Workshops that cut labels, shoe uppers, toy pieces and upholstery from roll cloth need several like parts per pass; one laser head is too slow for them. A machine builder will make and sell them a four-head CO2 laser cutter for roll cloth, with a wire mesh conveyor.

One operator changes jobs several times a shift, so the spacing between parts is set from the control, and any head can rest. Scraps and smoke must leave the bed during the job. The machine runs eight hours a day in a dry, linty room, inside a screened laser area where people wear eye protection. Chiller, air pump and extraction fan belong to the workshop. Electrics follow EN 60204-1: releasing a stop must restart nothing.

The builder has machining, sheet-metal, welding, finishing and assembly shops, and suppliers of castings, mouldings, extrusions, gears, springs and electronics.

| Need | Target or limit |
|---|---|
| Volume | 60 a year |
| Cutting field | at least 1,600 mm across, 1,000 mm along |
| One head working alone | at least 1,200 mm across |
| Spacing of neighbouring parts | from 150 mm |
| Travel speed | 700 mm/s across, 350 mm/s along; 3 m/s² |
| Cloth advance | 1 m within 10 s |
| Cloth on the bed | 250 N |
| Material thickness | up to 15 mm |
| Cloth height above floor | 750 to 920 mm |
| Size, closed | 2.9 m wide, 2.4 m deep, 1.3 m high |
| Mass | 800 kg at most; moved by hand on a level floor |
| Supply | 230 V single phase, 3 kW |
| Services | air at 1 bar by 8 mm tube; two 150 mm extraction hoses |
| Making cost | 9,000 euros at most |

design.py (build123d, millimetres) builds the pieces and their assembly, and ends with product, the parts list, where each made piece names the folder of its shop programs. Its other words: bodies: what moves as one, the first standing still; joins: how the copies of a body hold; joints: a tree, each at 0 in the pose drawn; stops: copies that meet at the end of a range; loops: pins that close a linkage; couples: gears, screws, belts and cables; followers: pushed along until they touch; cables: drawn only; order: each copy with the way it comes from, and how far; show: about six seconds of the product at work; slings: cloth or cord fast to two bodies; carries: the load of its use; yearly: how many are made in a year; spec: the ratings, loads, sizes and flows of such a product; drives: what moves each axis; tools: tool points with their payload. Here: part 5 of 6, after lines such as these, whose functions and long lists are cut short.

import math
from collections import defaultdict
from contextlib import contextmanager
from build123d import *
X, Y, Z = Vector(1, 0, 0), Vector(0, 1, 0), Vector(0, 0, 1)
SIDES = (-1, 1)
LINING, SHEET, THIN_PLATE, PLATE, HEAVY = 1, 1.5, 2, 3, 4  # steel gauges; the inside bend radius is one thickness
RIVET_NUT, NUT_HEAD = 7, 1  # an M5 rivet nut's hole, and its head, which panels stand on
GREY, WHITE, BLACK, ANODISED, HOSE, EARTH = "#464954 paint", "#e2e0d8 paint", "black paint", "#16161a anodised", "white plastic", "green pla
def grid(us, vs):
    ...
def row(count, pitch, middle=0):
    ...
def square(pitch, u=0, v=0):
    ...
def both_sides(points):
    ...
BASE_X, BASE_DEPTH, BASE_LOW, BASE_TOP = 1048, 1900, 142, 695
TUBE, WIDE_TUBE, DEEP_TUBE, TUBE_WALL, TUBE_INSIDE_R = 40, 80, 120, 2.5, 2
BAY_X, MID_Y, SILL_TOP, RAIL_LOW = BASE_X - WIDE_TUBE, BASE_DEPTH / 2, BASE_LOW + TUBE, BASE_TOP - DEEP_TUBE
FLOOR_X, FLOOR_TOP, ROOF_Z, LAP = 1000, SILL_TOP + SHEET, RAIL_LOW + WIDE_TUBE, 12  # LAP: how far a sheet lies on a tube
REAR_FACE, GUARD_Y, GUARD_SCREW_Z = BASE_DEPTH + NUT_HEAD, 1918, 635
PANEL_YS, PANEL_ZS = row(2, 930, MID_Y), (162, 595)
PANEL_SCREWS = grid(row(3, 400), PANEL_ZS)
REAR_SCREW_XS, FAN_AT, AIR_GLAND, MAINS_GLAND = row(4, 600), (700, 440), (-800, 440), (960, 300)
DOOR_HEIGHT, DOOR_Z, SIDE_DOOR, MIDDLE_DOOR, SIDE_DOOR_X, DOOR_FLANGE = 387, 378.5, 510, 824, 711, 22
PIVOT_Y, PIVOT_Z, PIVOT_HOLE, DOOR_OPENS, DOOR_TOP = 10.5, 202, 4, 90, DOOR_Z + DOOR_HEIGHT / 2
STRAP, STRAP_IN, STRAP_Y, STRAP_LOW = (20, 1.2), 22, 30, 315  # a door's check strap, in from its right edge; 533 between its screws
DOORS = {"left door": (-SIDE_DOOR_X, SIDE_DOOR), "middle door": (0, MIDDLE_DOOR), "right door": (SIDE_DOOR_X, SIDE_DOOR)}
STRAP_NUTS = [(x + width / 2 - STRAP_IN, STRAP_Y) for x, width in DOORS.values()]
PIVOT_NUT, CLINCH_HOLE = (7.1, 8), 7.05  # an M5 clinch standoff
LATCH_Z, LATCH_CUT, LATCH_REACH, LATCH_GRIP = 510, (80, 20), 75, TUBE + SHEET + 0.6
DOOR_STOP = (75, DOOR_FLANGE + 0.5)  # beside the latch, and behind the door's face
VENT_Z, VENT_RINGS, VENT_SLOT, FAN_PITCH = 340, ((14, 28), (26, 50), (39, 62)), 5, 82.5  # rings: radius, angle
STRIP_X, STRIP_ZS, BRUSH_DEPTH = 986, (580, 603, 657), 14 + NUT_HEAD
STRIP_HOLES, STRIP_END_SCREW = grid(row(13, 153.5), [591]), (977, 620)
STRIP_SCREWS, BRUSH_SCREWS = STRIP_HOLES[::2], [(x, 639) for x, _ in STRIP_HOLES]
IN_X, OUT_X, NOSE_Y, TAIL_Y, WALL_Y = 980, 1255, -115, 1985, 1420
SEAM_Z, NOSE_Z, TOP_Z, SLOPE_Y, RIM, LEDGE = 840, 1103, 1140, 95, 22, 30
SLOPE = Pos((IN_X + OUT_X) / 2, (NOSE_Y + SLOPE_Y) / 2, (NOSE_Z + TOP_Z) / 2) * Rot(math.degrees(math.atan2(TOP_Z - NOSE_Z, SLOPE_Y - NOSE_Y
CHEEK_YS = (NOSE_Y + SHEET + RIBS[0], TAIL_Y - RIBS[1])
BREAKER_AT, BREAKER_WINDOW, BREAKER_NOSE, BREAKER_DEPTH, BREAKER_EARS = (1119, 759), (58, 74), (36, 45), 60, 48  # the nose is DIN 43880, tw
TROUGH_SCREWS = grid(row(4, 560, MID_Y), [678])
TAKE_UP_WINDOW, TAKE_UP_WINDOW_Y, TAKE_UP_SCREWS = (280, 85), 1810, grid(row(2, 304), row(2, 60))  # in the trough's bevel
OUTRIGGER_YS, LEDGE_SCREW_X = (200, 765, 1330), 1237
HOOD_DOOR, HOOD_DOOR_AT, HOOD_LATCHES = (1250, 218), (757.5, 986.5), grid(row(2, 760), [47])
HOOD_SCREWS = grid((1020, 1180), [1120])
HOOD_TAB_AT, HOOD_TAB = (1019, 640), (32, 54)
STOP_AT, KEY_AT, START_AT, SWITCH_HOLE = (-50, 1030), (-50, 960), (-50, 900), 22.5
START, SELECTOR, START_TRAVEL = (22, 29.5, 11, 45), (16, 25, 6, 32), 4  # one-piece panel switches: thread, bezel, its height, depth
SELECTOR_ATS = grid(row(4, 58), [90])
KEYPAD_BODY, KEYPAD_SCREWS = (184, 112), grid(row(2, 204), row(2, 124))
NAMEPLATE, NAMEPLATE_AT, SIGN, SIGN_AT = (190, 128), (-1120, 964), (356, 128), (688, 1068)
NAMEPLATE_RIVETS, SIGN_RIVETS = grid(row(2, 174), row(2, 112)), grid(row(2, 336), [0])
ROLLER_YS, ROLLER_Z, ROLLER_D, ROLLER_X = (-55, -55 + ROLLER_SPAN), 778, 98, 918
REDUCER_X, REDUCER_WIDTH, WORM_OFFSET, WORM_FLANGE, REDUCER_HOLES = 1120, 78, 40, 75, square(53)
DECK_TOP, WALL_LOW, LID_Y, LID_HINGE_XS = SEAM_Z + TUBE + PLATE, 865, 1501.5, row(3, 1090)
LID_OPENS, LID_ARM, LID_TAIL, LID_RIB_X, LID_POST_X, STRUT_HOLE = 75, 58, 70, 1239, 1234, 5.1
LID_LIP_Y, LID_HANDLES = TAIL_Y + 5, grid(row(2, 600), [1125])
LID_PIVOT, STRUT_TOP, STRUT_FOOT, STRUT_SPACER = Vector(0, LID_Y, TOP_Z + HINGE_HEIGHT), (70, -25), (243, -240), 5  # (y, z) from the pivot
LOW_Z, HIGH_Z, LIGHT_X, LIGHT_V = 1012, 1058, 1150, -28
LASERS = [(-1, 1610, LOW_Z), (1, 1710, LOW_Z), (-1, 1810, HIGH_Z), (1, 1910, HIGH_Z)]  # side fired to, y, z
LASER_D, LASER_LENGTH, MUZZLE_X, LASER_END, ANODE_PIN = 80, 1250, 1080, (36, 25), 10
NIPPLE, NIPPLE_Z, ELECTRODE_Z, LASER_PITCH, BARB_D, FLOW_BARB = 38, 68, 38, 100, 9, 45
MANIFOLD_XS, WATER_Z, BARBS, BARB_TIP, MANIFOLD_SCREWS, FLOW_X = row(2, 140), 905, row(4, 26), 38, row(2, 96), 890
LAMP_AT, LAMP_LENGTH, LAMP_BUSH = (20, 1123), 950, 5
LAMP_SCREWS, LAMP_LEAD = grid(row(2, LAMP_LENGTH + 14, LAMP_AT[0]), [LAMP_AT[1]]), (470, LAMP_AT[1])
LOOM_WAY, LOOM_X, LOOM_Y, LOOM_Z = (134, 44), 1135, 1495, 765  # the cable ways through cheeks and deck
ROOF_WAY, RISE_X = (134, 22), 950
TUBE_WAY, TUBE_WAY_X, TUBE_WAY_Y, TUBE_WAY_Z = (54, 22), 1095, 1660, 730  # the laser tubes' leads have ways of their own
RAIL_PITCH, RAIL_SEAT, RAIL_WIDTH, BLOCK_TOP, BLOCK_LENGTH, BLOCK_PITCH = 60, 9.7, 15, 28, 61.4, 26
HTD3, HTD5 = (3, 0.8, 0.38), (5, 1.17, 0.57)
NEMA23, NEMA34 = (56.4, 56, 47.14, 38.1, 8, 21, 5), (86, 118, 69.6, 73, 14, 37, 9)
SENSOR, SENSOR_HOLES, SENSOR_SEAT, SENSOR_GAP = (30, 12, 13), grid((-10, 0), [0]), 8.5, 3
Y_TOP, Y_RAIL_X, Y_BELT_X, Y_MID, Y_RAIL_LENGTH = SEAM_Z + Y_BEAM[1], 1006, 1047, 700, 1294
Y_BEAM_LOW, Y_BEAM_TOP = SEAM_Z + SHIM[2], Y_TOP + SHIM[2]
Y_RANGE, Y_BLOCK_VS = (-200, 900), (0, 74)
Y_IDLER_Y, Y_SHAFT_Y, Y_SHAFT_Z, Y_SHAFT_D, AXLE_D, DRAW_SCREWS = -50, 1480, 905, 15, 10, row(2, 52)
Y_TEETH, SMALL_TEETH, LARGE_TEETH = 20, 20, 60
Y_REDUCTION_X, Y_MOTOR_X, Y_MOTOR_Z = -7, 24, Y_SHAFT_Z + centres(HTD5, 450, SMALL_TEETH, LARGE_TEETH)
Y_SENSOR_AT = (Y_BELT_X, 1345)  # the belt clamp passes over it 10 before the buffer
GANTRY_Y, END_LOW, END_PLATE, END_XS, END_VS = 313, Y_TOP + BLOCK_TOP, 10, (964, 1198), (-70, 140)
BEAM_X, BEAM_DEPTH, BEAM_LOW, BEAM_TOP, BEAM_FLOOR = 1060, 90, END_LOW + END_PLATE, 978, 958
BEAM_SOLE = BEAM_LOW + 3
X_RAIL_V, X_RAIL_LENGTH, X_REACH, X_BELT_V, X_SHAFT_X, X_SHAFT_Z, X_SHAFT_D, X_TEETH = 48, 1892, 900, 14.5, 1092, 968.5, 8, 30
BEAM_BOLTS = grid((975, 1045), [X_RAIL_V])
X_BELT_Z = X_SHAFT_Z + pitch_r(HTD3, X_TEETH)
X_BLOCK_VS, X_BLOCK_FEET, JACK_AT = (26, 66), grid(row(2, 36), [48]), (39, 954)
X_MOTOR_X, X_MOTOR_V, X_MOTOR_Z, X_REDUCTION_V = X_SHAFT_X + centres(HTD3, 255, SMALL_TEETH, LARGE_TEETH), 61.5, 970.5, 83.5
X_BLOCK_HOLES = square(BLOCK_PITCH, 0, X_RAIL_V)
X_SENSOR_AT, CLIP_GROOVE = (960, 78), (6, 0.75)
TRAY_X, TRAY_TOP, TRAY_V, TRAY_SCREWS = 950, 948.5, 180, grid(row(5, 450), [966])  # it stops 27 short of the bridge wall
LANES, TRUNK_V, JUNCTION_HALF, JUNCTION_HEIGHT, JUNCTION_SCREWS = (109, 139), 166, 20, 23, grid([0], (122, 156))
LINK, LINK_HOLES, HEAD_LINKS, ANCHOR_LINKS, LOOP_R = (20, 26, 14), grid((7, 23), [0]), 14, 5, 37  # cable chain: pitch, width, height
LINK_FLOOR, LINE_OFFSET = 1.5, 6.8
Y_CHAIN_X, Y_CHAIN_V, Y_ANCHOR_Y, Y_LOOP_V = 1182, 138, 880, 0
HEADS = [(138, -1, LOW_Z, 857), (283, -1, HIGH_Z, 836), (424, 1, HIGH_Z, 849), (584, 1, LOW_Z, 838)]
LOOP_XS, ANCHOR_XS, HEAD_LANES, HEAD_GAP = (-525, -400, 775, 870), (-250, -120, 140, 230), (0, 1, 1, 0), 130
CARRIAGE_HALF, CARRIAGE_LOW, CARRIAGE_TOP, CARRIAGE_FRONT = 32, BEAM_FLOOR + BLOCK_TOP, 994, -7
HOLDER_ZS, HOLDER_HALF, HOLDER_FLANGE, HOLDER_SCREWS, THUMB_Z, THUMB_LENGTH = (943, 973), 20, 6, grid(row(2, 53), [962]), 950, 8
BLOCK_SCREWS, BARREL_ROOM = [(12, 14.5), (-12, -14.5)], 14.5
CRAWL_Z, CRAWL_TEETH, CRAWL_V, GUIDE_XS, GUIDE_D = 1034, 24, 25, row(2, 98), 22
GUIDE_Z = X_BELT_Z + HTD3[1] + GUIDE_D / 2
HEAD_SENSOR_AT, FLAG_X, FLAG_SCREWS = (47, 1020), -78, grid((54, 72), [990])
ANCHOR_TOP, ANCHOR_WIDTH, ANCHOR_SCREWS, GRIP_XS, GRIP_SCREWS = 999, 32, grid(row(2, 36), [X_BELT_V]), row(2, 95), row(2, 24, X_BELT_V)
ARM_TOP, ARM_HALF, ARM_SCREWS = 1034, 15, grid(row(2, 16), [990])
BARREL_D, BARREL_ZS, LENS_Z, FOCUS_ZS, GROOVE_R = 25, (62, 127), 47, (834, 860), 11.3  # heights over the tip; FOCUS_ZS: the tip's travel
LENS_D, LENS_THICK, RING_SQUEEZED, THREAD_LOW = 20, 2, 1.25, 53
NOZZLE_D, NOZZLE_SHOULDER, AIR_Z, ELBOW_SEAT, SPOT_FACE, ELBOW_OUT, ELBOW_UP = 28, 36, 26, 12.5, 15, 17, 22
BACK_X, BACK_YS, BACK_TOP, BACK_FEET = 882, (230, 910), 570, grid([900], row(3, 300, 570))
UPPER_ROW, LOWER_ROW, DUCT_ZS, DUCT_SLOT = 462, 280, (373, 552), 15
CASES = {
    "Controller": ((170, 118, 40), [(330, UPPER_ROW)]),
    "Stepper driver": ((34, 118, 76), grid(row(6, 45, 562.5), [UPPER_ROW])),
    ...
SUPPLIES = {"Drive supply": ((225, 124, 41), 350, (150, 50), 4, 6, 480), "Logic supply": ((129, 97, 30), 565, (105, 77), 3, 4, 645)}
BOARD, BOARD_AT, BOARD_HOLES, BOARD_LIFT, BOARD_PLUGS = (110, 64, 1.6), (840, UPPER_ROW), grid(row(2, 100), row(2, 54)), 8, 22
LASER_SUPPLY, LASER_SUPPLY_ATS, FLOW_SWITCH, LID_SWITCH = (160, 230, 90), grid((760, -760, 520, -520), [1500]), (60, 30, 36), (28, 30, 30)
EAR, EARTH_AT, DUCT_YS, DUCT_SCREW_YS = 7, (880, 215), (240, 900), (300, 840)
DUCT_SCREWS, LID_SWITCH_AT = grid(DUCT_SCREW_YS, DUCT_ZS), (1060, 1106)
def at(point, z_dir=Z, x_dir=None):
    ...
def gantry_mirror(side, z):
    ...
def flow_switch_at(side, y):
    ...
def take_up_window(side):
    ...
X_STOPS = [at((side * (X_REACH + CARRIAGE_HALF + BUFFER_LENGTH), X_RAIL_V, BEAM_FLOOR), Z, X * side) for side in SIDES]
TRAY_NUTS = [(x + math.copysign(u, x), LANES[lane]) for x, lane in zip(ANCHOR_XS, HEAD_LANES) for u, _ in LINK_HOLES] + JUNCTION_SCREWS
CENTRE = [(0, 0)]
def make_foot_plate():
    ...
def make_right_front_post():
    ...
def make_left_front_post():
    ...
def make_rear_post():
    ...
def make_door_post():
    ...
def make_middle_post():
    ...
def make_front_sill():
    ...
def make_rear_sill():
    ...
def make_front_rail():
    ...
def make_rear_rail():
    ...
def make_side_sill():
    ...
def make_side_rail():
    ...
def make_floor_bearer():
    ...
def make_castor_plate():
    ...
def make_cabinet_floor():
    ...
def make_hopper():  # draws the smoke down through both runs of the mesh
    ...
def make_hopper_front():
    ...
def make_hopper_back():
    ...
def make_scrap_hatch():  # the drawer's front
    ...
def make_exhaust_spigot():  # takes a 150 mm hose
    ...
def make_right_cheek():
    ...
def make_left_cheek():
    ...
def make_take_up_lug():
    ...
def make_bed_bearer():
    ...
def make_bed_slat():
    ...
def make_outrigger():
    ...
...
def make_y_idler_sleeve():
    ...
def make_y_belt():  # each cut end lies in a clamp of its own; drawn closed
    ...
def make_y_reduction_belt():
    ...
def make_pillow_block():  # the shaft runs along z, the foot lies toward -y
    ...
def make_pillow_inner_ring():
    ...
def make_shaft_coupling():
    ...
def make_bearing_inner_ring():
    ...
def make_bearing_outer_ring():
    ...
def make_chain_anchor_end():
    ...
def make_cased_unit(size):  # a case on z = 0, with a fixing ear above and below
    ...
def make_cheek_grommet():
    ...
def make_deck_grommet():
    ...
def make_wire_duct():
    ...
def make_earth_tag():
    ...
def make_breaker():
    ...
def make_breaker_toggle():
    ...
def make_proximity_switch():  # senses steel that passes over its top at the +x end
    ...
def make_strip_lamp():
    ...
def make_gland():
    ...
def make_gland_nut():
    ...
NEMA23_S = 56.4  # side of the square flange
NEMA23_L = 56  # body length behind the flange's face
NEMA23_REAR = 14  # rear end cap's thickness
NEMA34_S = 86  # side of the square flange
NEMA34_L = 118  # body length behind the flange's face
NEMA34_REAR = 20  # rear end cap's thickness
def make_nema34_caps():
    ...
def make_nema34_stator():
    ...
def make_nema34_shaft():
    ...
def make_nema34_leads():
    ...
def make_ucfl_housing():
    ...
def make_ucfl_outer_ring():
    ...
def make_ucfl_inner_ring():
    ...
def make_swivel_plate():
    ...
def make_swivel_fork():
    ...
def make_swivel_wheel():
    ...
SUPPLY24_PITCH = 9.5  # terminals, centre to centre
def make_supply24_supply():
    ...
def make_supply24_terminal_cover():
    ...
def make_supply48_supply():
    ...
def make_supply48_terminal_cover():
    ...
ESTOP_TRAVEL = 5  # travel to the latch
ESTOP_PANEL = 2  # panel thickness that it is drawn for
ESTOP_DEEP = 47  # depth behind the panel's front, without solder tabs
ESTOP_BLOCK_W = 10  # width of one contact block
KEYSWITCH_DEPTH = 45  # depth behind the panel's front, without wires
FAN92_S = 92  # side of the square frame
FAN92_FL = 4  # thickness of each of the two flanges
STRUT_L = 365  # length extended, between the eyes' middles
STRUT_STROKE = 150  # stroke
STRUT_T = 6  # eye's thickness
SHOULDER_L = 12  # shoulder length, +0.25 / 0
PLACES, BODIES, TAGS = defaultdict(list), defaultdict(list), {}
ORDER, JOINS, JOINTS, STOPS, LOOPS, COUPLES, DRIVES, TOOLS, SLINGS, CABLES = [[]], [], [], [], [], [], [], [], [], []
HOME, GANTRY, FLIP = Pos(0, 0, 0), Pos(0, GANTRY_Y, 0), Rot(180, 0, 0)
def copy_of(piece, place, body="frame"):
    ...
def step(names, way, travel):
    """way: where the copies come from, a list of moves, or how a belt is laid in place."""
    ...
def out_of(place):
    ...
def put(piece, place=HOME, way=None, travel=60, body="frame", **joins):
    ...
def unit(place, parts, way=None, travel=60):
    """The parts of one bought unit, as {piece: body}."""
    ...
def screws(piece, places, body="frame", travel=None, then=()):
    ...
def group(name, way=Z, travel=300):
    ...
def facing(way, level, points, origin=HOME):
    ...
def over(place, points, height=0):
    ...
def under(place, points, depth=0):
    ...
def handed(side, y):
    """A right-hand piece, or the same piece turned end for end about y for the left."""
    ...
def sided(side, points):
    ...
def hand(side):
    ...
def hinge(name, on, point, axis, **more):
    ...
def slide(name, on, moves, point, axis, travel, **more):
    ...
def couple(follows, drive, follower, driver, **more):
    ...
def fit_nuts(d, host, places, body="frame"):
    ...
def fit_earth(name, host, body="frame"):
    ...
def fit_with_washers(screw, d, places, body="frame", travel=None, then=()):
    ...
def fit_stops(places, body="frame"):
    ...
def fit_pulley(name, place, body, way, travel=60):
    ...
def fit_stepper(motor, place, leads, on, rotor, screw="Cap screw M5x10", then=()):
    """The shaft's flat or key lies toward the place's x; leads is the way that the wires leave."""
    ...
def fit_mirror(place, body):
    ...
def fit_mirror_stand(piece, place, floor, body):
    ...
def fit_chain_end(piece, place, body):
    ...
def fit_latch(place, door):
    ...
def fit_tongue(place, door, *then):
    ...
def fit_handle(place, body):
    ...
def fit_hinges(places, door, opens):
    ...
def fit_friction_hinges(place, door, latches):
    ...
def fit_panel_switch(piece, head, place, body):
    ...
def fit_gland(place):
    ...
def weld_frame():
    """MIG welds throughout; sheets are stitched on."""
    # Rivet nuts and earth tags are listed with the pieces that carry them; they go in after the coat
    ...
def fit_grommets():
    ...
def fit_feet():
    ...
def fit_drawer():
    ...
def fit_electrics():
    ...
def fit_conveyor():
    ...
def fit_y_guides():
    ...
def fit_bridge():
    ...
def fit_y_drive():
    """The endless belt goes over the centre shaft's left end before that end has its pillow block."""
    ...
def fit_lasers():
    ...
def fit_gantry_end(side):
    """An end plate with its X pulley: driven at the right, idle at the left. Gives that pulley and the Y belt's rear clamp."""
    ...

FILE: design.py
def fit_gantry(y_pulleys, y_idlers):
    slide("Y", "frame", "gantry", (Y_RAIL_X, GANTRY_Y, END_LOW), Y, Y_RANGE)
    x_pulleys = {}
    for side in SIDES:
        belt = put("Y belt", Pos(side * Y_BELT_X, 0, 0), "threaded")
        x_pulleys[side], clamp = fit_gantry_end(side)
        if side < 0:
            couple("Y shaft", "Y", y_pulleys[side], clamp, belt=belt, ratio=-360 / (Y_TEETH * HTD5[0]))
        couple(f"{hand(side).lower()} Y idler", "Y shaft", y_idlers[side], y_pulleys[side], belt=belt)
    with group("gantry beam", -Y, 200):
        put("Gantry beam", GANTRY, body="gantry")
        put("X rail", GANTRY * Pos(0, X_RAIL_V, BEAM_FLOOR), body="gantry")
        screws("Cap screw M4x16", facing(Z, BEAM_FLOOR + RAIL_SEAT, grid(rail_holes(X_RAIL_LENGTH), [X_RAIL_V]), GANTRY), "gantry")
        for k, (x, *_) in enumerate(HEADS, 1):
            put("X block", GANTRY * Pos(x, X_RAIL_V, BEAM_FLOOR), X, 1000, f"head {k}")
        fit_nuts(3, put("Gantry chain tray", GANTRY, Y, body="gantry"), facing(-Z, TRAY_TOP - SHEET, TRAY_NUTS, GANTRY), "gantry")
        screws("Button screw M4x8", facing(Y, BEAM_DEPTH + SHEET, TRAY_SCREWS, GANTRY), "gantry")
    screws("Cap screw M6x12", facing(Z, BEAM_SOLE, both_sides(BEAM_BOLTS), GANTRY), "gantry", 50)
    fit_stops([GANTRY * place for place in X_STOPS], "gantry")
    screws("Cap screw M5x70", facing(-X, -BEAM_X - 70, [JACK_AT], GANTRY), "gantry")  # tensions the X belt
    belt = put("X belt", GANTRY * Pos(0, X_BELT_V, 0), "threaded", body="gantry")
    for x, lane in zip(ANCHOR_XS, HEAD_LANES):
        fit_chain_end("Chain anchor end", GANTRY * at((x, LANES[lane], TRAY_TOP), Z, X * x), "gantry")
    put("Air manifold", GANTRY * Pos(0, 0, TRAY_TOP), body="gantry")
    put("Junction box", GANTRY * Pos(0, 0, TRAY_TOP + LINK[2]), body="gantry")
    screws("Cap screw M3x40", over(GANTRY, JUNCTION_SCREWS, TRAY_TOP + LINK[2] + JUNCTION_HEIGHT), "gantry")
    fit_sensor(GANTRY * at((*X_SENSOR_AT, BEAM_TOP), Z, -X), "gantry")
    for side in SIDES:
        fit_mirror_stand("Gantry mirror stand", GANTRY * gantry_mirror(side, LOW_Z), BEAM_LOW, "gantry")
        for z in (LOW_Z, HIGH_Z):
            fit_mirror(GANTRY * gantry_mirror(side, z), "gantry")
    return belt, x_pulleys


def fit_sensor(place, body):
    put("Proximity switch", place, travel=20, body=body)
    screws("Cap screw M3x12", over(place, SENSOR_HOLES, SENSOR_SEAT), body, 20)


def fit_crawler(k, head, belt):
    """The motor that moves a head along the X belt, between two guide rollers."""
    body, rotor = f"head {k}", f"head {k} rotor"
    fit_nuts(5, put("Head motor bracket", head, body=body), facing(-Y, CRAWL_V, square(NEMA23[2], 0, CRAWL_Z), head), body)
    screws("Cap screw M4x16", over(head, X_BLOCK_HOLES, CARRIAGE_TOP + PLATE), body)
    stepper_parts = fit_stepper(NEMA23, head * at((0, CRAWL_V + PLATE, CRAWL_Z), -Y, Z), X * -HEADS[k - 1][1], body, rotor)
    wheel = fit_pulley("Head pulley", head * at((0, X_BELT_V, CRAWL_Z), -Y, Z), rotor, -Y)
    for side, x in zip(SIDES, GUIDE_XS):
        guide, place = f"head {k} {hand(side).lower()} guide", head * at((x, X_BELT_V, GUIDE_Z), -Y)
        _, roller = unit(place, {"Guide roller sleeve": body, "Guide roller": guide}, Z, 90)
        screws("Button screw M5x30", over(place, CENTRE, CRAWL_V - X_BELT_V), body)
        screws("Lock nut M5", under(place, CENTRE, CRAWL_V + PLATE - X_BELT_V), body, 8)
        hinge(guide, body, place.position, Y)
        couple(guide, f"X{k}", roller, belt, friction=True)
    couple(rotor, guide, wheel, roller, belt=put("X belt loop", head * Pos(0, X_BELT_V, 0), "threaded", body=body), crossed=True)
    fit_sensor(head * at((HEAD_SENSOR_AT[0], CRAWL_V + PLATE, HEAD_SENSOR_AT[1]), Y, X), body)
    DRIVES.append({"joint": f"X{k}", "by": stepper_parts, "rated": 35, "peak": 100, "speed": 800, "with": "X4"})


def fit_master(head, belt, x_pulleys):
    put("Home flag", head * Pos(0, 0, CARRIAGE_TOP), body="head 4")
    screws("Cap screw M4x12", over(head, X_BLOCK_HOLES[::2], CARRIAGE_TOP), "head 4")
    screws("Cap screw M4x16", over(head, X_BLOCK_HOLES[1::2], CARRIAGE_TOP + PLATE), "head 4")
    clamps = step([copy_of("X belt clamp", head * Pos(x, 0, X_BELT_Z - HTD3[2]), "head 4") for x in GRIP_XS], -Y, 40)
    put("Belt anchor", head, body="head 4")
    screws("Cap screw M4x12", over(head, ANCHOR_SCREWS, ANCHOR_TOP), "head 4")
    screws("Cap screw M3x20", over(head, grid(GRIP_XS, GRIP_SCREWS), ANCHOR_TOP), "head 4")
    couple("X shaft", "X4", x_pulleys[1], clamps[1], belt=belt, ratio=360 / (X_TEETH * HTD3[0]))
    couple("X idler", "X shaft", x_pulleys[-1], x_pulleys[1], belt=belt)


def head_range(k):
    """From the heads on its left parked at the left end, to those on its right parked at the right end."""
    x = HEADS[k - 1][0]
    return [-X_REACH + (k - 1) * HEAD_GAP - x, X_REACH - (len(HEADS) - k) * HEAD_GAP - x]


def fit_heads(belt, x_pulleys):
    for k, (x, side, light_z, tip_z) in enumerate(HEADS, 1):
        body, lens, head = f"head {k}", f"lens {k}", GANTRY * Pos(x, 0, 0)
        axis = head * Pos(0, LIGHT_V, 0)
        parked = {f"X{n}": head_range(n)[n > k] for n in range(1, len(HEADS) + 1) if n != k}
        slide(f"X{k}", "gantry", body, (x, GANTRY_Y + X_RAIL_V, CARRIAGE_LOW), X, head_range(k), after=parked)
        with group(f"carriage {k}", Z, 100):
            put("Carriage", head, body=body)
            if k > 1:
                put("Spacing flag", head, -X, body=body)
                screws("Button screw M4x8", facing(-X, -CARRIAGE_HALF - THIN_PLATE, FLAG_SCREWS, head), body)
        if k < len(HEADS):
            fit_crawler(k, head, belt)
        else:
            fit_master(head, belt, x_pulleys)
        put("Long chain arm" if HEAD_LANES[k - 1] else "Short chain arm", head, Y, body=body)
        screws("Button screw M4x10", facing(Y, BEAM_DEPTH + PLATE, ARM_SCREWS, head), body)

        mirror_place, tip = axis * Pos(0, 0, light_z) * handed(-side, 0), axis * Pos(0, 0, tip_z)
        with group(f"{body} optics", -Y, 80):
            nozzle = put("Nozzle", tip * handed(-side, 0), body=lens)
            put("Lens", tip * Pos(0, 0, LENS_Z), Z, 20, lens)
            put("Lens ring", tip * Pos(0, 0, LENS_Z + LENS_THICK + RING_SQUEEZED / 2), Z, 20, lens)
            barrel = put("Lens barrel", tip, Z, 20, lens)
            put("Air elbow", tip * at((-side * ELBOW_SEAT, 0, AIR_Z), X * -side, Z), travel=10, body=lens)
            put("Barrel holder", axis, body=body)
            thumb = put("Thumb screw", axis * at((GROOVE_R + THUMB_LENGTH, 0, THUMB_Z), X), travel=12, body=body)
            put("Low mirror block" if light_z == LOW_Z else "High mirror block", mirror_place, body=body)
            screws("Cap screw M3x35", facing(-Z, HOLDER_ZS[0], BLOCK_SCREWS, axis), body)
        screws("Button screw M4x12", facing(-Y, CARRIAGE_FRONT - HOLDER_FLANGE, HOLDER_SCREWS, head), body)
        fit_mirror(mirror_place * Rot(0, 45, 0), body)
        slide(f"focus {k}", body, lens, tip.position, Z, [z - tip_z for z in FOCUS_ZS], holds_by=[thumb, barrel])
        TOOLS.append({"on": nozzle, "at": tip.position, "payload_kg": 0})
    for k, ((x, side, *_), lane) in enumerate(zip(HEADS, HEAD_LANES), 1):
        fit_chain_end("Chain head end", GANTRY * at((x - side * ARM_HALF, LANES[lane], ARM_TOP), Z, X * side), f"head {k}")

def fit_side_housing(side):
    wall_face = at((side * OUT_X, 0, 0), X * side, Y * side)
    door, place = f"{hand(side).lower()} hood door", Pos(0, *HOOD_DOOR_AT) * wall_face
    with group(f"{hand(side)} trough", X * side, 230):
        fit_earth(f"{hand(side)} trough", put(f"{hand(side)} trough"))
        put("Take-up cover", take_up_window(side))
        screws("Tapping screw 4.2x9.5", over(take_up_window(side), TAKE_UP_SCREWS, SHEET))
    screws("Button screw M5x16", facing(X * side, side * (BASE_X + NUT_HEAD + SHEET), TROUGH_SCREWS))
    with group(f"{hand(side)} hood", Z, 320):
        skin = put(f"{hand(side)} hood")
        wall = put(f"{hand(side)} hood wall", HOME, X * side, weld=[skin])
        rail = put("Hood rail", Pos(side * (OUT_X - SHEET - TUBE / 2), 0, 0), X * -side, weld=[skin, wall])
        for y, _ in HOOD_LATCHES:
            put("Door stop", Pos(0, HOOD_DOOR_AT[0] + y - DOOR_STOP[0], TOP_Z - SHEET - TUBE) * wall_face * Pos(0, 0, -DOOR_STOP[1]), -Z, weld=[rail])
        rim = put("Hood rim", Pos(side * (IN_X + SHEET / 2), 0, 0), X * -side, weld=[skin])
        put("Hood stiffener", Pos(side * (IN_X + SHEET + TUBE / 4), 0, 0), -Z, weld=[skin, rim])
        put("Hood tab", Pos(side * HOOD_TAB_AT[0], HOOD_TAB_AT[1], TOP_Z - SHEET), -Z, weld=[skin])
        fit_earth(f"{hand(side)} hood", wall)
        fit_nuts(6, wall, under(place, friction_holes(-1), SHEET))
        if side > 0:
            put("Keypad", SLOPE)
            screws("Button screw M3x5", under(SLOPE, KEYPAD_SCREWS, SHEET))
            for piece, spot in (("Stop button", STOP_AT), ("Key switch", KEY_AT)):
                unit(wall_face * Pos(*spot), {piece: "frame", piece + " head": piece.lower()})
                put(piece + " nut", wall_face * Pos(*spot, ESTOP_PANEL - SHEET), -X)
                put(piece + " contacts", wall_face * Pos(*spot), -X)
            slide("stop button", "frame", "stop button", (OUT_X, *STOP_AT), -X, [0, ESTOP_TRAVEL])
            hinge("key switch", "frame", (OUT_X, *KEY_AT), X, range=[-90, 0])
            fit_panel_switch("Start button", "head", wall_face * Pos(*START_AT), "start button")
            slide("start button", "frame", "start button", (OUT_X, *START_AT), -X, [0, START_TRAVEL])
            for k, spot in enumerate(over(SLOPE, SELECTOR_ATS), 1):
                fit_panel_switch("Laser switch", "knob", spot, f"laser switch {k}")
                hinge(f"laser switch {k}", "frame", spot.position, out_of(spot), range=[-90, 0])
        else:
            put("Nameplate", Pos(NAMEPLATE_AT[0], NOSE_Y, NAMEPLATE_AT[1]), -Y)
            screws("Rivet", facing(-Y, NOSE_Y - SHEET, shifted(NAMEPLATE_RIVETS, NAMEPLATE_AT)), travel=10)
    screws("Button screw M4x8", facing(Z, SEAM_Z + SHEET, grid([side * LEDGE_SCREW_X], OUTRIGGER_YS)))
    screws("Tapping screw 4.2x9.5", facing(-Y, WALL_Y - SHEET, sided(side, HOOD_SCREWS)), travel=100, then=[-Z * 60, X * -side * 250])
    with group(door, X * side, 60):
        fit_nuts(6, put("Hood door", place, body=door), under(place, friction_holes(1), SHEET), door)
        for spot in over(place, HOOD_LATCHES):
            fit_latch(spot, door)
    latches = [fit_tongue(spot, door, Y * 220, X * -side * 280) for spot in over(place, HOOD_LATCHES)]
    fit_friction_hinges(place, door, latches)


def fit_lid():
    """The 21 kg lid lies shut with 26 N at its handles; from 17 degrees on, two gas springs lift it against its stops, where they are 3 short of full length."""
    top, foot = (LID_PIVOT + (0, *point) for point in (STRUT_TOP, STRUT_FOOT))
    along, pushed_in, struts = (foot - top).normalized(), STRUT_L - (foot - top).length, []
    with group("lid"):
        lid = put("Bridge lid", body="lid")
        beam = put("Lid beam", HOME, -Z, body="lid", weld=[lid])
        fit_earth("lid", beam, "lid")
        for place in facing(Y, LID_LIP_Y, LID_HANDLES):
            fit_handle(at(place.position, Y, X), "lid")
        for k, side in enumerate(SIDES, 1):
            rib = put("Lid rib", Pos(LID_PIVOT + X * side * (LID_RIB_X + HEAVY / 2)), -Z, body="lid", weld=[lid])
            STOPS.append({"joint": "lid", "at": LID_OPENS, "between": [rib, f"Lid post-{k}"]})
            tube, rod = (f"{hand(side).lower()} strut {part}" for part in ("tube", "rod"))
            seat, eye = at(top + X * side * LID_RIB_X, X * -side), X * side * (LID_POST_X - STRUT_T / 2 - 0.5)
            put("Strut spacer", seat, travel=10, body="lid")
            step([copy_of("Strut tube", at(top + eye, X, along), tube), copy_of("Strut rod", at(top + eye - along * pushed_in, X, along), rod)], along, 60)
            put("Shoulder screw", seat, travel=25, body="lid")
            screws("Nut M5", under(seat, CENTRE, HEAVY), "lid", 10)
            struts.append((side, tube, rod, eye))
    ORDER[-1][-1]["turn"] = {"at": LID_PIVOT, "axis": X, "angle": LID_OPENS - 1}
    fit_hinges(facing(Z, TOP_Z, grid(LID_HINGE_XS, [LID_Y])), "lid", LID_OPENS)
    for side, tube, rod, eye in struts:
        hinge(rod, "frame", foot + eye, X)
        slide(tube, rod, tube, foot + eye, -along, [pushed_in - STRUT_STROKE, pushed_in])
        LOOPS.append({"between": [tube, "lid"], "at": top + eye, "axis": X})
        seat = at(foot + X * side * LID_POST_X, X * -side)
        with group(f"{hand(side)} strut pin", [X * -side * 40, -Y * 400, Z * 100, X * -side * 300]):
            put("Shoulder screw", seat)
            put("Strut spacer", seat * Pos(0, 0, SHOULDER_L - STRUT_SPACER), X * side, 25)


def fit_covers():
    put("Nip guard", HOME, Y, 100)
    screws("Button screw M5x16", facing(Y, REAR_FACE + SHEET, grid(REAR_SCREW_XS, [GUARD_SCREW_Z])))
    with group("brush", [-Z * 4, -Y * 150]):
        put("Brush strip")
        unit(HOME, {"Brush back": "frame", "Brush bristles": "frame"}, Y)
        screws("Tapping screw 4.2x13", facing(-Y, -BRUSH_DEPTH - SHEET, BRUSH_SCREWS))
    screws("Button screw M5x16", facing(-Y, -NUT_HEAD - SHEET, STRIP_SCREWS))
    step([copy_of("Strip spacer", place) for place in facing(-Y, 0, both_sides([STRIP_END_SCREW]))], Z, 50)
    screws("Button screw M5x30", facing(-Y, -BRUSH_DEPTH - SHEET, both_sides([STRIP_END_SCREW])))
    for (door, (x, width)), (strap_x, _) in zip(DOORS.items(), STRAP_NUTS):
        place = at((x, -SHEET, DOOR_Z), -Y, X)
        pivots, spot = [at((x + side * width / 2, PIVOT_Y, PIVOT_Z), X * -side) for side in SIDES], place * Pos(0, LATCH_Z - DOOR_Z)
        with group(door, -Y, 60):
            leaf = put("Side door" if x else "Middle door", place, body=door)
            for pivot in pivots:
                put("Pivot standoff", pivot, -out_of(pivot), 10, door, press=[leaf])
            fit_latch(spot, door)
            eye = at((strap_x, PIVOT_Y, DOOR_TOP), -Z)
            put("Strap standoff", eye, Z, 10, door, press=[leaf])
            SLINGS.append([put("Door strap", Pos(strap_x, 0, 0), Y, body=door), "frame", door])
            fit_with_washers("Button screw M5x8", 5, over(eye, CENTRE, PIVOT_NUT[1] + STRAP[1]), door)
        way_out = [-Z * 100, X * x] if x else [-Z * 100, -X * 200, -Z * 350]  # through the open side, or under the scrap bay
        fit_with_washers("Button screw M5x16", 5, facing(-Z, RAIL_LOW - NUT_HEAD - STRAP[1], [(strap_x, STRAP_Y)]), then=[-X * 40, Y * 40, *way_out])
        for pivot in pivots:
            put("Door pivot", pivot * Pos(0, 0, PIVOT_NUT[1]), [out_of(pivot) * 20, Y * 60], body=door)
        latch = fit_tongue(spot, door, *way_out)
        hinge(door, "frame", (x, PIVOT_Y, PIVOT_Z), X, range=[0, DOOR_OPENS], after={latch: 90}, holds_by="hand")
    for side, y in grid(SIDES, PANEL_YS):
        place = at((side * (BASE_X + NUT_HEAD), y, 0), X * side, Y * side)
        put("Side panel", place)
        screws("Button screw M5x16", over(place, PANEL_SCREWS, SHEET))
    with group("rear panel", Y, 120):
        put("Rear panel", Pos(0, REAR_FACE, 0))
        fan = at((FAN_AT[0], REAR_FACE, FAN_AT[1]), -Y, X)
        unit(fan, {"Cabinet fan": "frame", "Cabinet fan leads": "frame", "Cabinet fan rotor": "fan"})
        screws("Button screw M4x10", under(fan, square(FAN_PITCH), SHEET))
        for nut in over(fan, square(FAN_PITCH), FAN92_FL):
            put("Nut M4", nut, travel=8)
        hinge("fan", "frame", fan.position, Y)
        fit_gland(at((AIR_GLAND[0], REAR_FACE + SHEET, AIR_GLAND[1]), Y))
    screws("Button screw M5x16", facing(Y, REAR_FACE + SHEET, grid(REAR_SCREW_XS, PANEL_ZS)))


# Cables and hoses
LOOM_FILLED = dict.fromkeys(SIDES, LOOM_Y - LOOM_WAY[0] / 2 + 3)
DUCT_END_Y, OVER_DECK_Z, ANODE_LEAD_Z, CHAIN_CABLE = DUCT_YS[1] + 40, 945, 975, 4.8
LEADS, SMALL_LEADS, LARGE_LEADS = 12, NEMA23_L - 0.6 * NEMA23_REAR, NEMA34_L - 0.6 * NEMA34_REAR  # their length, and how far behind a motor's face


def run(d, corners, body="frame", origin=HOME):
    """Points along straight lengths that are joined by bends of over three diameters' radius."""
    points = [origin.position + Vector(c) for c in corners]
    through = [[body, points[0], (points[1] - points[0]).normalized()]]
    for a, b, c in zip(points, points[1:], points[2:]):
        before, after = (b - a).normalized(), (c - b).normalized()
        back = 3.2 * d * math.tan(math.radians(before.get_angle(after)) / 2)
        through += [[body, b - before * back, before], [body, b + after * back, after]] if back > 0.5 else [[body, b, after]]
    return through + [[body, points[-1], (points[-1] - points[-2]).normalized()]]


def lay(d, through, finish="black rubber"):
    CABLES.append({"d": d, "finish": finish, "through": through})


def cable(d, *corners, finish="black rubber"):
    lay(d, run(d, corners), finish)


def terminal(name, slot, duct=0, copy=0):
    """From a case's edge into a wire duct, so many duct slots beside the case's middle."""
    size, places = CASES.get(name, ((BOARD[0], 2 * BOARD_PLUGS), [BOARD_AT]))
    y, z = places[copy]
    x, y = BACK_X + (22 if name in CASES else BOARD_LIFT + 6), y + slot * DUCT_SLOT
    return [(x, y, z + math.copysign(size[1] / 2, DUCT_ZS[duct] - z)), (x, y, DUCT_ZS[duct])]


def supply(name, k):
    """From a supply's screw terminal k up into the lower wire duct."""
    (length, width, height), y, *_, rise = SUPPLIES[name]
    x, z = BACK_X + height - 10.5, LOWER_ROW - width / 2 + 3 + (k + 0.5) * SUPPLY24_PITCH
    return [(x, y + length / 2 - 6, z), (x, rise, z), (x, rise, DUCT_ZS[0])]


def link(start, end, d=3, finish="blue plastic"):
    cable(d, *start, *end[::-1], finish=finish)


def leave(start):
    """On along the duct and out of its rear end."""
    return [*start, (start[-1][0], DUCT_END_Y, start[-1][2])]


def to_housing(d, side, start, x):
    """From the cabinet, behind the hopper and through roof and cheek, to x in a side housing; each cable lies beside the last."""
    y, z = LOOM_FILLED[side] + d / 2, start[-1][2]
    LOOM_FILLED[side] += d + 1.2
    across = [(start[-1][0], y, 330), (-RISE_X, y, 330)] if side * start[-1][0] < 0 else [(side * RISE_X, y, z)]
    return [*start, *across, (side * RISE_X, y, LOOM_Z), (side * x, y, LOOM_Z)]


def to_bridge(d, side, start):
    way = to_housing(d, side, start, LOOM_X)
    return [*way, (*way[-1][:2], OVER_DECK_Z)]


def to_tube(side, start, lane, top):
    """From a laser supply's back by the tube leads' own ways, up to a height in the bridge."""
    (x, _, z), y = start, TUBE_WAY_Y + lane
    return [start, (x, y, z), (side * RISE_X, y, z), (side * RISE_X, y, TUBE_WAY_Z), (side * TUBE_WAY_X, y, TUBE_WAY_Z), (side * TUBE_WAY_X, y, top)]


def rolling(fixed, moving, anchor, loop, tail, way):
    """A cable chain's length between its two ends: out along way, round the loop and back."""
    loop = Vector(loop)
    return [[fixed, anchor, way], [moving, loop, way], [moving, loop + (way + Z) * LOOP_R, Z], [moving, loop + Z * 2 * LOOP_R, -way], [moving, tail, -way]]


def wire_stop_circuit():
    """Each contact of key switch, stop button and start button has a two-core lead of its own."""
    relay = terminal("Safety relay", 0, 1)
    first, second = ((OUT_X - ESTOP_DEEP, y, STOP_AT[1]) for y in row(2, ESTOP_BLOCK_W, STOP_AT[0]))
    leads = [(terminal("Terminal row", -1), (OUT_X - KEYSWITCH_DEPTH, *KEY_AT)), (relay, first), (relay, (OUT_X - START[3], *START_AT)), (relay, second)]
    for (start, end), inward in zip(leads, row(4, 6, OUT_X - 73)):
        cable(3, *to_housing(3, 1, leave(start), inward), (inward, end[1], LOOM_Z), (inward, *end[1:]), end)
    for k in range(2):
        link(terminal("Safety relay", 0), terminal("Contactor", 0, copy=k), 4)
    link(terminal("Safety relay", 0), terminal("Terminal row", -1), 4)
    link(terminal("Safety relay", 0), terminal("Controller", 4))


def wire_cabinet():
    x, z = BREAKER_AT
    y = CHEEK_YS[0] + 40
    lead = [(1300, -20, 5), (1130, 150, 5), (*MAINS_GLAND, 5), (*MAINS_GLAND, 228)]
    cable(10, *to_housing(10, 1, lead, x - 55), (x - 55, y, z), (x - 18, y, z))
    cable(6, *to_housing(6, 1, leave(terminal("Mains filter", 1)), x + 50), (x + 50, y, z), (x + 18, y, z))
    link(terminal("Mains filter", -1), terminal("Contactor", 1), 5, "brown plastic")
    link(terminal("Mains filter", 0), terminal("Terminal row", 0), 5, "brown plastic")
    link(terminal("Contactor", -1), terminal("Contactor", 1, copy=1), 6, "brown plastic")
    link(terminal("Contactor", -1, copy=1), terminal("Terminal row", -3), 6, "brown plastic")
    for slot, name in enumerate(SUPPLIES, 1):
        link(terminal("Terminal row", slot), supply(name, 1), 4, "brown plastic")
    link(supply("Logic supply", 3), terminal("Controller", -4), finish="red plastic")
    link(supply("Logic supply", 4), terminal("Interlock board", -2), finish="red plastic")
    link(supply("Logic supply", 5), terminal("Terminal row", -2), finish="red plastic")
    link(terminal("Controller", 5), terminal("Interlock board", -3), 4)
    for k in range(6):
        link(supply("Drive supply", k + 3), terminal("Stepper driver", 0, copy=k), 4, "red plastic")
        link(terminal("Controller", k - 2), terminal("Stepper driver", -1, copy=k))
    cable(3, (BACK_X + 2.5, EARTH_AT[0], EARTH_AT[1] + 12), (BACK_X + 10, EARTH_AT[0], LOWER_ROW - 22.5), finish=EARTH)
    cable(3, *leave(supply("Logic supply", 6)), (FAN_AT[0], REAR_FACE - 2, DUCT_ZS[0] - 10), (FAN_AT[0], REAR_FACE - 2, FAN_AT[1] - FAN92_S / 2 - LEADS))

    keypad = (SLOPE * Pos(30, 0, -22)).position
    cable(5, *to_housing(5, 1, leave(terminal("Controller", -4, 1)), keypad.X), (keypad.X, keypad.Y, LOOM_Z), keypad)
    for spot, slot in zip(over(SLOPE, SELECTOR_ATS, -SELECTOR[3]), range(-1, 3)):
        x, y, z = spot.position
        cable(3, *to_housing(3, 1, leave(terminal("Interlock board", slot, 1)), keypad.X - 15), (keypad.X - 15, y - 70, LOOM_Z), (keypad.X - 15, y - 70, z - 30), (x, y - 40, z - 14), (x, y, z - 14), spot.position)
    wire_stop_circuit()
    x, y, z = Y_SENSOR_AT[0], Y_SENSOR_AT[1] + SENSOR[0] / 2, Y_BEAM_TOP + SENSOR[2] / 2
    cable(3, *to_housing(3, 1, leave(terminal("Controller", -2, 1)), x + 45), (x + 45, y + 35, LOOM_Z), (x + 45, y + 35, z), (x, y + 35, z), (x, y, z))
    y, z = ROLLER_YS[0] + WORM_FLANGE + LARGE_LEADS, ROLLER_Z + WORM_OFFSET - NEMA34_S / 2 - LEADS
    cable(7, *to_housing(7, -1, leave(terminal("Stepper driver", 0, 1, 5)), REDUCER_X), (-REDUCER_X, y, z - 30), (-REDUCER_X, y, z))


def wire_earths():
    (width, _, _), ((row_y, row_z),) = CASES["Terminal row"]
    x, y, _ = TAGS["frame"]
    cable(4, TAGS["frame"], (x, y, row_z), (x, row_y + width / 2, row_z), finish=EARTH)
    for side in SIDES:
        tag = TAGS[f"{hand(side)} trough"]
        cable(4, *to_housing(4, side, leave(terminal("Terminal row", 3)), abs(tag.X)), (tag.X, tag.Y, LOOM_Z), tag, finish=EARTH)
        tag, x = TAGS[f"{hand(side)} hood"], OUT_X - 50
        cable(4, *to_housing(4, side, leave(terminal("Terminal row", 3)), x), (side * x, tag.Y, LOOM_Z), (side * x, tag.Y, tag.Z), tag, finish=EARTH)
    x, y, _ = TAGS["breaker"]
    cable(4, *to_housing(4, 1, leave(terminal("Terminal row", 3)), x), (x, y, LOOM_Z), TAGS["breaker"], finish=EARTH)
    x, y, _ = TAGS["bridge"]
    cable(4, *to_bridge(4, -1, leave(terminal("Terminal row", 3))), (x, y, OVER_DECK_Z), TAGS["bridge"], finish=EARTH)
    lay(4, [["frame", TAGS["bridge"], Z], ["frame", (x + 130, y, 990), Z], ["lid", TAGS["lid"], Z]], EARTH)


def wire_bridge():
    x, y = Y_MOTOR_X + LARGE_LEADS, Y_SHAFT_Y + NEMA34_S / 2 + LEADS
    cable(7, *to_bridge(7, 1, leave(terminal("Stepper driver", 0, 1, 4))), (x, y + 25, OVER_DECK_Z), (x, y + 25, Y_MOTOR_Z), (x, y, Y_MOTOR_Z))
    x, z = LAMP_LEAD
    cable(4, *to_bridge(4, 1, leave(supply("Logic supply", 6))), (x, WALL_Y + 30, OVER_DECK_Z), (x, WALL_Y + 30, z), (x, WALL_Y + LAMP_BUSH, z))
    (x, z), y = LID_SWITCH_AT, TAIL_Y - 18
    way = to_bridge(4, 1, leave(terminal("Terminal row", -1)))
    cable(4, *way, (x, way[-1][1], OVER_DECK_Z), (x, y, OVER_DECK_Z), (x, y, z - LID_SWITCH[0] / 2))
    barb_y, supply_z = TAIL_Y - SHEET - BARB_TIP, FLOOR_TOP + LASER_SUPPLY[2] / 2
    for k, ((side, y, z), (supply_x, supply_y), barb) in enumerate(zip(LASERS, LASER_SUPPLY_ATS, (2, 1, 3, 0))):
        front, back = row(2, LASER_SUPPLY[1], supply_y)
        for start, u, d in ((terminal("Terminal row", k), -30, 6), (terminal("Interlock board", k - 1), 30, 4)):
            cable(d, *leave(start), (start[0][0], MID_Y + 100, supply_z), (supply_x + u, front - 100, supply_z), (supply_x + u, front, supply_z))
        switch_x, lane = flow_switch_at(side, y)
        way = to_bridge(3, side, leave(terminal("Interlock board", k - 1, 1)))
        cable(3, *way, (switch_x, way[-1][1], OVER_DECK_Z), (switch_x, lane, OVER_DECK_Z), (switch_x, lane, DECK_TOP + FLOW_SWITCH[2]))
        anode, cathode, beside, rank = side * (MUZZLE_X - LASER_LENGTH - ANODE_PIN), side * (MUZZLE_X - ELECTRODE_Z), y + side * 25, k // 2 * 9
        way = to_tube(-side, (supply_x - side * 30, back, supply_z), rank - 17, ANODE_LEAD_Z + rank)
        cable(6, *way, (way[-1][0], beside, way[-1][2]), (anode - side * 300, beside, way[-1][2]), (anode - side * 100, y, z), (anode, y, z), finish="red rubber")
        way = to_tube(side, (supply_x + side * 30, back, supply_z + side * 20), rank + 8, OVER_DECK_Z + 8)
        cable(3, *way, (cathode, *way[-1][1:]), (cathode, y, way[-1][2]), (cathode, y, z - NIPPLE))

        inlet, outlet, crest = side * (MUZZLE_X - LASER_LENGTH + NIPPLE_Z), side * (MUZZLE_X - NIPPLE_Z), z + NIPPLE + 34
        feed, drain = (x + BARBS[barb] for x in MANIFOLD_XS)
        cable(10, (feed, barb_y, WATER_Z), *[(feed, y, WATER_Z)] * (side < 0), (inlet, y, WATER_Z), (inlet, y, z - NIPPLE), finish=HOSE)
        cable(10, (outlet, y, z + NIPPLE), (outlet, y, crest), (outlet, lane, crest), (outlet, lane, WATER_Z), (switch_x + side * FLOW_BARB, lane, WATER_Z), finish=HOSE)
        cable(10, (switch_x - side * FLOW_BARB, lane, WATER_Z), (drain, lane, WATER_Z), (drain, barb_y, WATER_Z), finish=HOSE)


def wire_gantry():
    middle = LINK[2] / 2
    low, box_z, top = TRAY_TOP + middle, TRAY_TOP + LINK[2] + JUNCTION_HEIGHT / 2, ARM_TOP + middle
    air_in = [(AIR_GLAND[0], BASE_DEPTH + 60, AIR_GLAND[1]), (AIR_GLAND[0], BASE_DEPTH - 100, AIR_GLAND[1])]
    z, lifted, length = SEAM_Z + middle, END_LOW - middle, ANCHOR_LINKS * LINK[0]

    def y_chain(x):
        return rolling("frame", "gantry", (x, Y_ANCHOR_Y - length, z), (x, GANTRY_Y + Y_LOOP_V, z), (x, GANTRY_Y + Y_CHAIN_V - length, lifted), -Y)

    def feed(d, side, offset, start, arrival, finish="black rubber"):
        x, (_, v, level) = side * (Y_CHAIN_X + offset), arrival[0]
        fixed = run(d, [*to_housing(d, side, start, abs(x)), (x, Y_ANCHOR_Y + 180, LOOM_Z), (x, Y_ANCHOR_Y + 60, z), (x, Y_ANCHOR_Y, z)])
        lay(d, fixed + y_chain(x) + run(d, [(x, Y_CHAIN_V - 5, lifted), (x, v, lifted), (side * 1100, v, level), *arrival], "gantry", GANTRY), finish)

    def to_box(side, v, rise=0):
        return [(side * 120, v, low + rise), (side * 60, v, box_z + rise), (side * JUNCTION_HALF, v, box_z + rise)]

    for side, edge in grid(SIDES, SIDES):
        lay(12, y_chain(side * Y_CHAIN_X + edge * LINE_OFFSET), "black plastic")
    feed(8, -1, -LINE_OFFSET, air_in, [(-10, TRUNK_V, low)], HOSE)
    feed(CHAIN_CABLE, -1, LINE_OFFSET, leave(terminal("Controller", 2, 1)), to_box(-1, TRUNK_V + 7))
    for k, (offset, (v, rise)) in enumerate(zip(row(4, CHAIN_CABLE + 0.5), square(5, TRUNK_V + 2))):
        feed(CHAIN_CABLE, 1, offset, leave(terminal("Stepper driver", 0, 1, k)), to_box(1, v, rise))
    v, w, x = TRUNK_V - 8, X_MOTOR_V - SMALL_LEADS, X_MOTOR_X + NEMA23_S / 2 + LEADS
    trunk = [(JUNCTION_HALF, v, box_z), (60, v, box_z), (120, v, low), (TRAY_X - 40, v, low)]
    lay(6, run(6, [*trunk, (x + 20, v, X_MOTOR_Z), (x + 20, w, X_MOTOR_Z), (x, w, X_MOTOR_Z)], "gantry", GANTRY))
    x, level = X_SENSOR_AT[0] + SENSOR[0] / 2, BEAM_TOP + SENSOR[2] / 2
    lay(3, run(3, [*trunk, (x + 25, v, level), (x + 25, X_SENSOR_AT[1], level), (x, X_SENSOR_AT[1], level)], "gantry", GANTRY))

    for k, ((x, side, _, tip_z), anchor, loop, lane) in enumerate(zip(HEADS, ANCHOR_XS, LOOP_XS, HEAD_LANES), 1):
        body, head, out = f"head {k}", GANTRY * Pos(x, 0, 0), -side
        for edge in SIDES:
            v = LANES[lane] + edge * LINE_OFFSET
            y = GANTRY_Y + v
            chain = rolling("gantry", body, (anchor + side * ANCHOR_LINKS * LINK[0], y, low), (loop, y, low), (x + side * (HEAD_LINKS * LINK[0] - ARM_HALF), y, top), X * side)
            lay(12, chain, "black plastic")
            if edge < 0:
                elbow = Vector(x + out * (ELBOW_SEAT + ELBOW_OUT), GANTRY_Y + LIGHT_V, tip_z + AIR_Z)
                arc = [(ARM_HALF, v, top, X * out), (46, 60, 1056, Vector(out * 0.3, -1, 0.1)), (62, -12, 1016, Vector(0, -0.5, -1))]
                hose = [[body, head.position + Vector(out * u, w, z), way] for u, w, z, way in arc] + [[f"lens {k}", elbow + Z * z, -Z] for z in (ELBOW_UP + 8, 6)]
                lay(8, [["gantry", (side * 10, y, low), X * side], *chain, *hose], HOSE)
            elif k < len(HEADS):
                fixed = run(6, [(side * JUNCTION_HALF, v, box_z), (side * 45, v, box_z), (side * 100, v, low), (anchor, v, low)], "gantry", GANTRY)
                u, w = out * (NEMA23_S / 2 + LEADS), CRAWL_V + PLATE + SMALL_LEADS
                lay(6, fixed + chain + run(6, [(out * ARM_HALF, v, top), (u + out * 20, v, top), (u + out * 20, w, CRAWL_Z), (u, w, CRAWL_Z)], body, head))
                (u, z), w = HEAD_SENSOR_AT, CRAWL_V + PLATE + SENSOR[2] / 2
                lay(3, run(3, [(NEMA23[0] / 2, 62, z + 22), (u - 5, 62, z + 22), (u - 5, w, z + 22), (u - 5, w, z + SENSOR[1] / 2)], body, head))


weld_frame()
fit_grommets()
fit_feet()
fit_drawer()
fit_conveyor()
fit_electrics()
Y_IDLERS = fit_y_guides()
fit_sensor(at((*Y_SENSOR_AT, Y_BEAM_TOP), Z, -Y), "frame")
fit_bridge()
Y_PULLEYS = fit_y_drive()
fit_heads(*fit_gantry(Y_PULLEYS, Y_IDLERS))
fit_lasers()
for housing_side in SIDES:
    fit_side_housing(housing_side)
fit_lid()
fit_covers()
wire_cabinet()
wire_gantry()
wire_bridge()
wire_earths()


def copies(name, piece):
    return [place * piece for place in PLACES[name]]


if __name__ == "__main__":
    assembly = Compound(children=[
        *copies("Front sill", make_front_sill()),  # Front sill
        *copies("Door post", make_door_post()),  # Door post
        *copies("Front rail", make_front_rail()),  # Front rail
        *copies("Left front post", make_left_front_post()),  # Left front post
        *copies("Right front post", make_right_front_post()),  # Right front post
        *copies("Side sill", make_side_sill()),  # Side sill
        *copies("Floor bearer", make_floor_bearer()),  # Floor bearer
        *copies("Cabinet floor", make_cabinet_floor()),  # Cabinet floor
        *copies("Earth lug", make_earth_lug()),  # Earth lug
        *copies("Earth tag", make_earth_tag()),  # Earth tag
        *copies("Cap screw M4x6", make_cap_screw(4, 6)),  # Cap screw M4x6
        *copies("Rivet nut", make_rivet_nut()),  # Rivet nut
        *copies("Door stop", make_door_stop()),  # Door stop
        *copies("Middle post", make_middle_post()),  # Middle post
        *copies("Side rail", make_side_rail()),  # Side rail
        *copies("Rear post", make_rear_post()),  # Rear post
        *copies("Foot plate", make_foot_plate()),  # Foot plate
        *copies("Rear sill", make_rear_sill()),  # Rear sill
        *copies("Rear rail", make_rear_rail()),  # Rear rail
        *copies("Castor plate", make_castor_plate()),  # Castor plate
        *copies("Hopper", make_hopper()),  # Hopper
        *copies("Hopper front", make_hopper_front()),  # Hopper front
        *copies("Clinch nut M4", make_clinch_nut(4)),  # Clinch nut M4
        *copies("Hopper back", make_hopper_back()),  # Hopper back
        *copies("Exhaust spigot", make_exhaust_spigot()),  # Exhaust spigot
        *copies("Left cheek", make_left_cheek()),  # Left cheek
        *copies("Clinch nut M6", make_clinch_nut(6)),  # Clinch nut M6
        *copies("Cheek grommet", make_cheek_grommet()),  # Cheek grommet
        *copies("Take-up lug", make_take_up_lug()),  # Take-up lug
        *copies("Outrigger", make_outrigger()),  # Outrigger
        *copies("Side chain tray", make_side_chain_tray()),  # Side chain tray
        *copies("Clinch nut M3", make_clinch_nut(3)),  # Clinch nut M3
        *copies("Front rib", make_front_rib()),  # Front rib
        *copies("Rear rib", make_rear_rib()),  # Rear rib
        *copies("Right cheek", make_right_cheek()),  # Right cheek
        *copies("Bed bearer", make_bed_bearer()),  # Bed bearer
        *copies("Bed slat", make_bed_slat()),  # Bed slat
        *copies("Nut M16", make_nut(16)),  # Nut M16
        *copies("Levelling foot", make_levelling_foot()),  # Levelling foot
        *copies("Castor top", make_swivel_plate()),  # Castor top
        *copies("Castor fork", make_swivel_fork()),  # Castor fork
        *copies("Castor wheel", make_swivel_wheel()),  # Castor wheel
        *copies("Hexagon bolt M8x12", make_hexagon_bolt(8, 12)),  # Hexagon bolt M8x12

        *copies("Scrap hatch", make_scrap_hatch()),  # Scrap hatch
        *copies("Button screw M4x6", make_button_screw(4, 6)),  # Button screw M4x6
        *copies("Roller core", make_roller_core()),  # Roller core
        *copies("Roller plug", make_roller_plug()),  # Roller plug
        *copies("Drive journal", make_drive_journal()),  # Drive journal
        *copies("Journal", make_journal()),  # Journal
        *copies("Roller cover", make_roller_cover()),  # Roller cover
        *copies("Sprocket key", make_sprocket_key()),  # Sprocket key
        *copies("Sprocket", make_sprocket()),  # Sprocket
        *copies("Set screw M6x6", make_set_screw(6, 6)),  # Set screw M6x6
        *copies("Flange housing", make_ucfl_housing()),  # Flange housing
        *copies("Flange outer ring", make_ucfl_outer_ring()),  # Flange outer ring
        *copies("Flange inner ring", make_ucfl_inner_ring()),  # Flange inner ring
        *copies("Hexagon bolt M14x35", make_hexagon_bolt(14, 35)),  # Hexagon bolt M14x35
        *copies("Nut M14", make_nut(14)),  # Nut M14
        *copies("Nut M10", make_nut(10)),  # Nut M10
        *copies("Hexagon bolt M10x50", make_hexagon_bolt(10, 50)),  # Hexagon bolt M10x50
        *copies("Mesh belt", make_mesh_belt()),  # Mesh belt
        *copies("Edge chain", make_edge_chain()),  # Edge chain
        *copies("Reducer key", make_reducer_key()),  # Reducer key
        *copies("Reducer case", make_reducer_case()),  # Reducer case
        *copies("Reducer wheel", make_reducer_wheel()),  # Reducer wheel
        *copies("Reducer worm", make_reducer_worm()),  # Reducer worm
        *copies("Large stepper", make_nema34_caps()),  # Large stepper
        *copies("Large stepper stator", make_nema34_stator()),  # Large stepper stator
        *copies("Large stepper leads", make_nema34_leads()),  # Large stepper leads
        *copies("Large stepper shaft", make_nema34_shaft()),  # Large stepper shaft
        *copies("Motor key", make_motor_key()),  # Motor key
        *copies("Cap screw M6x20", make_cap_screw(6, 20)),  # Cap screw M6x20
        *copies("Torque arm", make_torque_arm()),  # Torque arm
        *copies("Cap screw M6x12", make_cap_screw(6, 12)),  # Cap screw M6x12
        *copies("Back plate", make_back_plate()),  # Back plate
        *copies("Drive supply", make_supply48_supply()),  # Drive supply
        *copies("Drive supply cover", make_supply48_terminal_cover()),  # Drive supply cover
        *copies("Washer M4", make_washer(4)),  # Washer M4
        *copies("Logic supply", make_supply24_supply()),  # Logic supply
        *copies("Logic supply cover", make_supply24_terminal_cover()),  # Logic supply cover
        *copies("Washer M3", make_washer(3)),  # Washer M3
        *copies("Button screw M3x4", make_button_screw(3, 4)),  # Button screw M3x4
        *copies("Controller", make_cased_unit(CASES["Controller"][0])),  # Controller
        *copies("Stepper driver", make_cased_unit(CASES["Stepper driver"][0])),  # Stepper driver
        *copies("Contactor", make_cased_unit(CASES["Contactor"][0])),  # Contactor
        *copies("Safety relay", make_cased_unit(CASES["Safety relay"][0])),  # Safety relay
        *copies("Mains filter", make_cased_unit(CASES["Mains filter"][0])),  # Mains filter
        *copies("Terminal row", make_cased_unit(CASES["Terminal row"][0])),  # Terminal row
        *copies("Wire duct", make_wire_duct()),  # Wire duct
        *copies("Board spacer", make_board_spacer()),  # Board spacer
        *copies("Interlock board", make_interlock_board()),  # Interlock board
        *copies("Cap screw M3x14", make_cap_screw(3, 14)),  # Cap screw M3x14
        *copies("Tapping screw 4.2x9.5", make_tapping_screw(4.2, 9.5)),  # Tapping screw 4.2x9.5
        *copies("Gland", make_gland()),  # Gland
        *copies("Gland nut", make_gland_nut()),  # Gland nut
        *copies("Laser supply", make_cased_unit(LASER_SUPPLY)),  # Laser supply
        *copies("Breaker bracket", make_breaker_bracket()),  # Breaker bracket
        *copies("Breaker", make_breaker()),  # Breaker
        *copies("Breaker toggle", make_breaker_toggle()),  # Breaker toggle
        *copies("Plain cap", make_plain_cap()),  # Plain cap
        *copies("Breaker cap", make_breaker_cap()),  # Breaker cap
        *copies("Button screw M5x8", make_button_screw(5, 8)),  # Button screw M5x8
        *copies("Button screw M5x10", make_button_screw(5, 10)),  # Button screw M5x10
        *copies("Button screw M4x12", make_button_screw(4, 12)),  # Button screw M4x12
        *copies("Left rail beam", make_left_rail_beam()),  # Left rail beam
        *copies("Draw plate", make_draw_plate()),  # Draw plate
        *copies("Y rail", make_y_rail()),  # Y rail
        *copies("Cap screw M4x14", make_cap_screw(4, 14)),  # Cap screw M4x14
        *copies("Y block", make_rail_block()),  # Y block
        *copies("End buffer", make_end_buffer()),  # End buffer
        *copies("Idler axle", make_idler_axle()),  # Idler axle
        *copies("Y idler sleeve", make_y_idler_sleeve()),  # Y idler sleeve
        *copies("Y idler", make_pulley("Y idler")),  # Y idler
        *copies("Hexagon bolt M5x50", make_hexagon_bolt(5, 50)),  # Hexagon bolt M5x50
        *copies("Chain anchor end", make_chain_anchor_end()),  # Chain anchor end
        *copies("Button screw M3x5", make_button_screw(3, 5)),  # Button screw M3x5
        *copies("Edge strip", make_edge_strip()),  # Edge strip
        *copies("Button screw M4x8", make_button_screw(4, 8)),  # Button screw M4x8
        *copies("Right rail beam", make_right_rail_beam()),  # Right rail beam
        *copies("Proximity switch", make_proximity_switch()),  # Proximity switch
        *copies("Cap screw M3x12", make_cap_screw(3, 12)),  # Cap screw M3x12
        *copies("Bridge deck", make_bridge_deck()),  # Bridge deck
        *copies("Clinch nut M5", make_clinch_nut(5)),  # Clinch nut M5
        *copies("Bridge riser", make_bridge_riser()),  # Bridge riser
        *copies("Bridge wall", make_bridge_wall()),  # Bridge wall
        *copies("Bridge back", make_bridge_back()),  # Bridge back
        *copies("Wall beam", make_wall_beam()),  # Wall beam
        *copies("Lid post", make_lid_post()),  # Lid post
        *copies("Bridge end", make_bridge_end()),  # Bridge end
        *copies("Deck grommet", make_deck_grommet()),  # Deck grommet
        *copies("Low saddle", make_low_saddle()),  # Low saddle
        *copies("High saddle", make_high_saddle()),  # High saddle
        *copies("Sign plate", make_sign_plate()),  # Sign plate
        *copies("Rivet", make_rivet()),  # Rivet
        *copies("Strip lamp", make_strip_lamp()),  # Strip lamp
        *copies("Centre shaft", make_centre_shaft()),  # Centre shaft
        *copies("Y reduction pulley", make_pulley("Y reduction pulley")),  # Y reduction pulley
        *copies("Pillow block", make_pillow_block()),  # Pillow block
        *copies("Pillow inner ring", make_pillow_inner_ring()),  # Pillow inner ring
        *copies("Set screw M4x5", make_set_screw(4, 5)),  # Set screw M4x5
        *copies("Shaft coupling", make_shaft_coupling()),  # Shaft coupling
        *copies("Half shaft", make_half_shaft()),  # Half shaft
        *copies("Y pulley", make_pulley("Y pulley")),  # Y pulley
        *copies("Cap screw M6x16", make_cap_screw(6, 16)),  # Cap screw M6x16
        *copies("Y motor bracket", make_y_motor_bracket()),  # Y motor bracket
        *copies("Lock nut M6", make_lock_nut(6)),  # Lock nut M6
        *copies("Y motor pulley", make_pulley("Y motor pulley")),  # Y motor pulley
        *copies("Set screw M5x5", make_set_screw(5, 5)),  # Set screw M5x5
        *copies("Y reduction belt", make_y_reduction_belt()),  # Y reduction belt
        *copies("Y belt", make_y_belt()),  # Y belt
        *copies("Bearing block", make_bearing_block()),  # Bearing block
        *copies("Bearing outer ring", make_bearing_outer_ring()),  # Bearing outer ring
        *copies("Bearing inner ring", make_bearing_inner_ring()),  # Bearing inner ring
        *copies("X idler shaft", make_x_idler_shaft()),  # X idler shaft
        *copies("E-clip", make_e_clip()),  # E-clip
        *copies("X pulley", make_pulley("X pulley")),  # X pulley
        *copies("Left end plate", make_left_end_plate()),  # Left end plate
        *copies("Cap screw M5x20", make_cap_screw(5, 20)),  # Cap screw M5x20
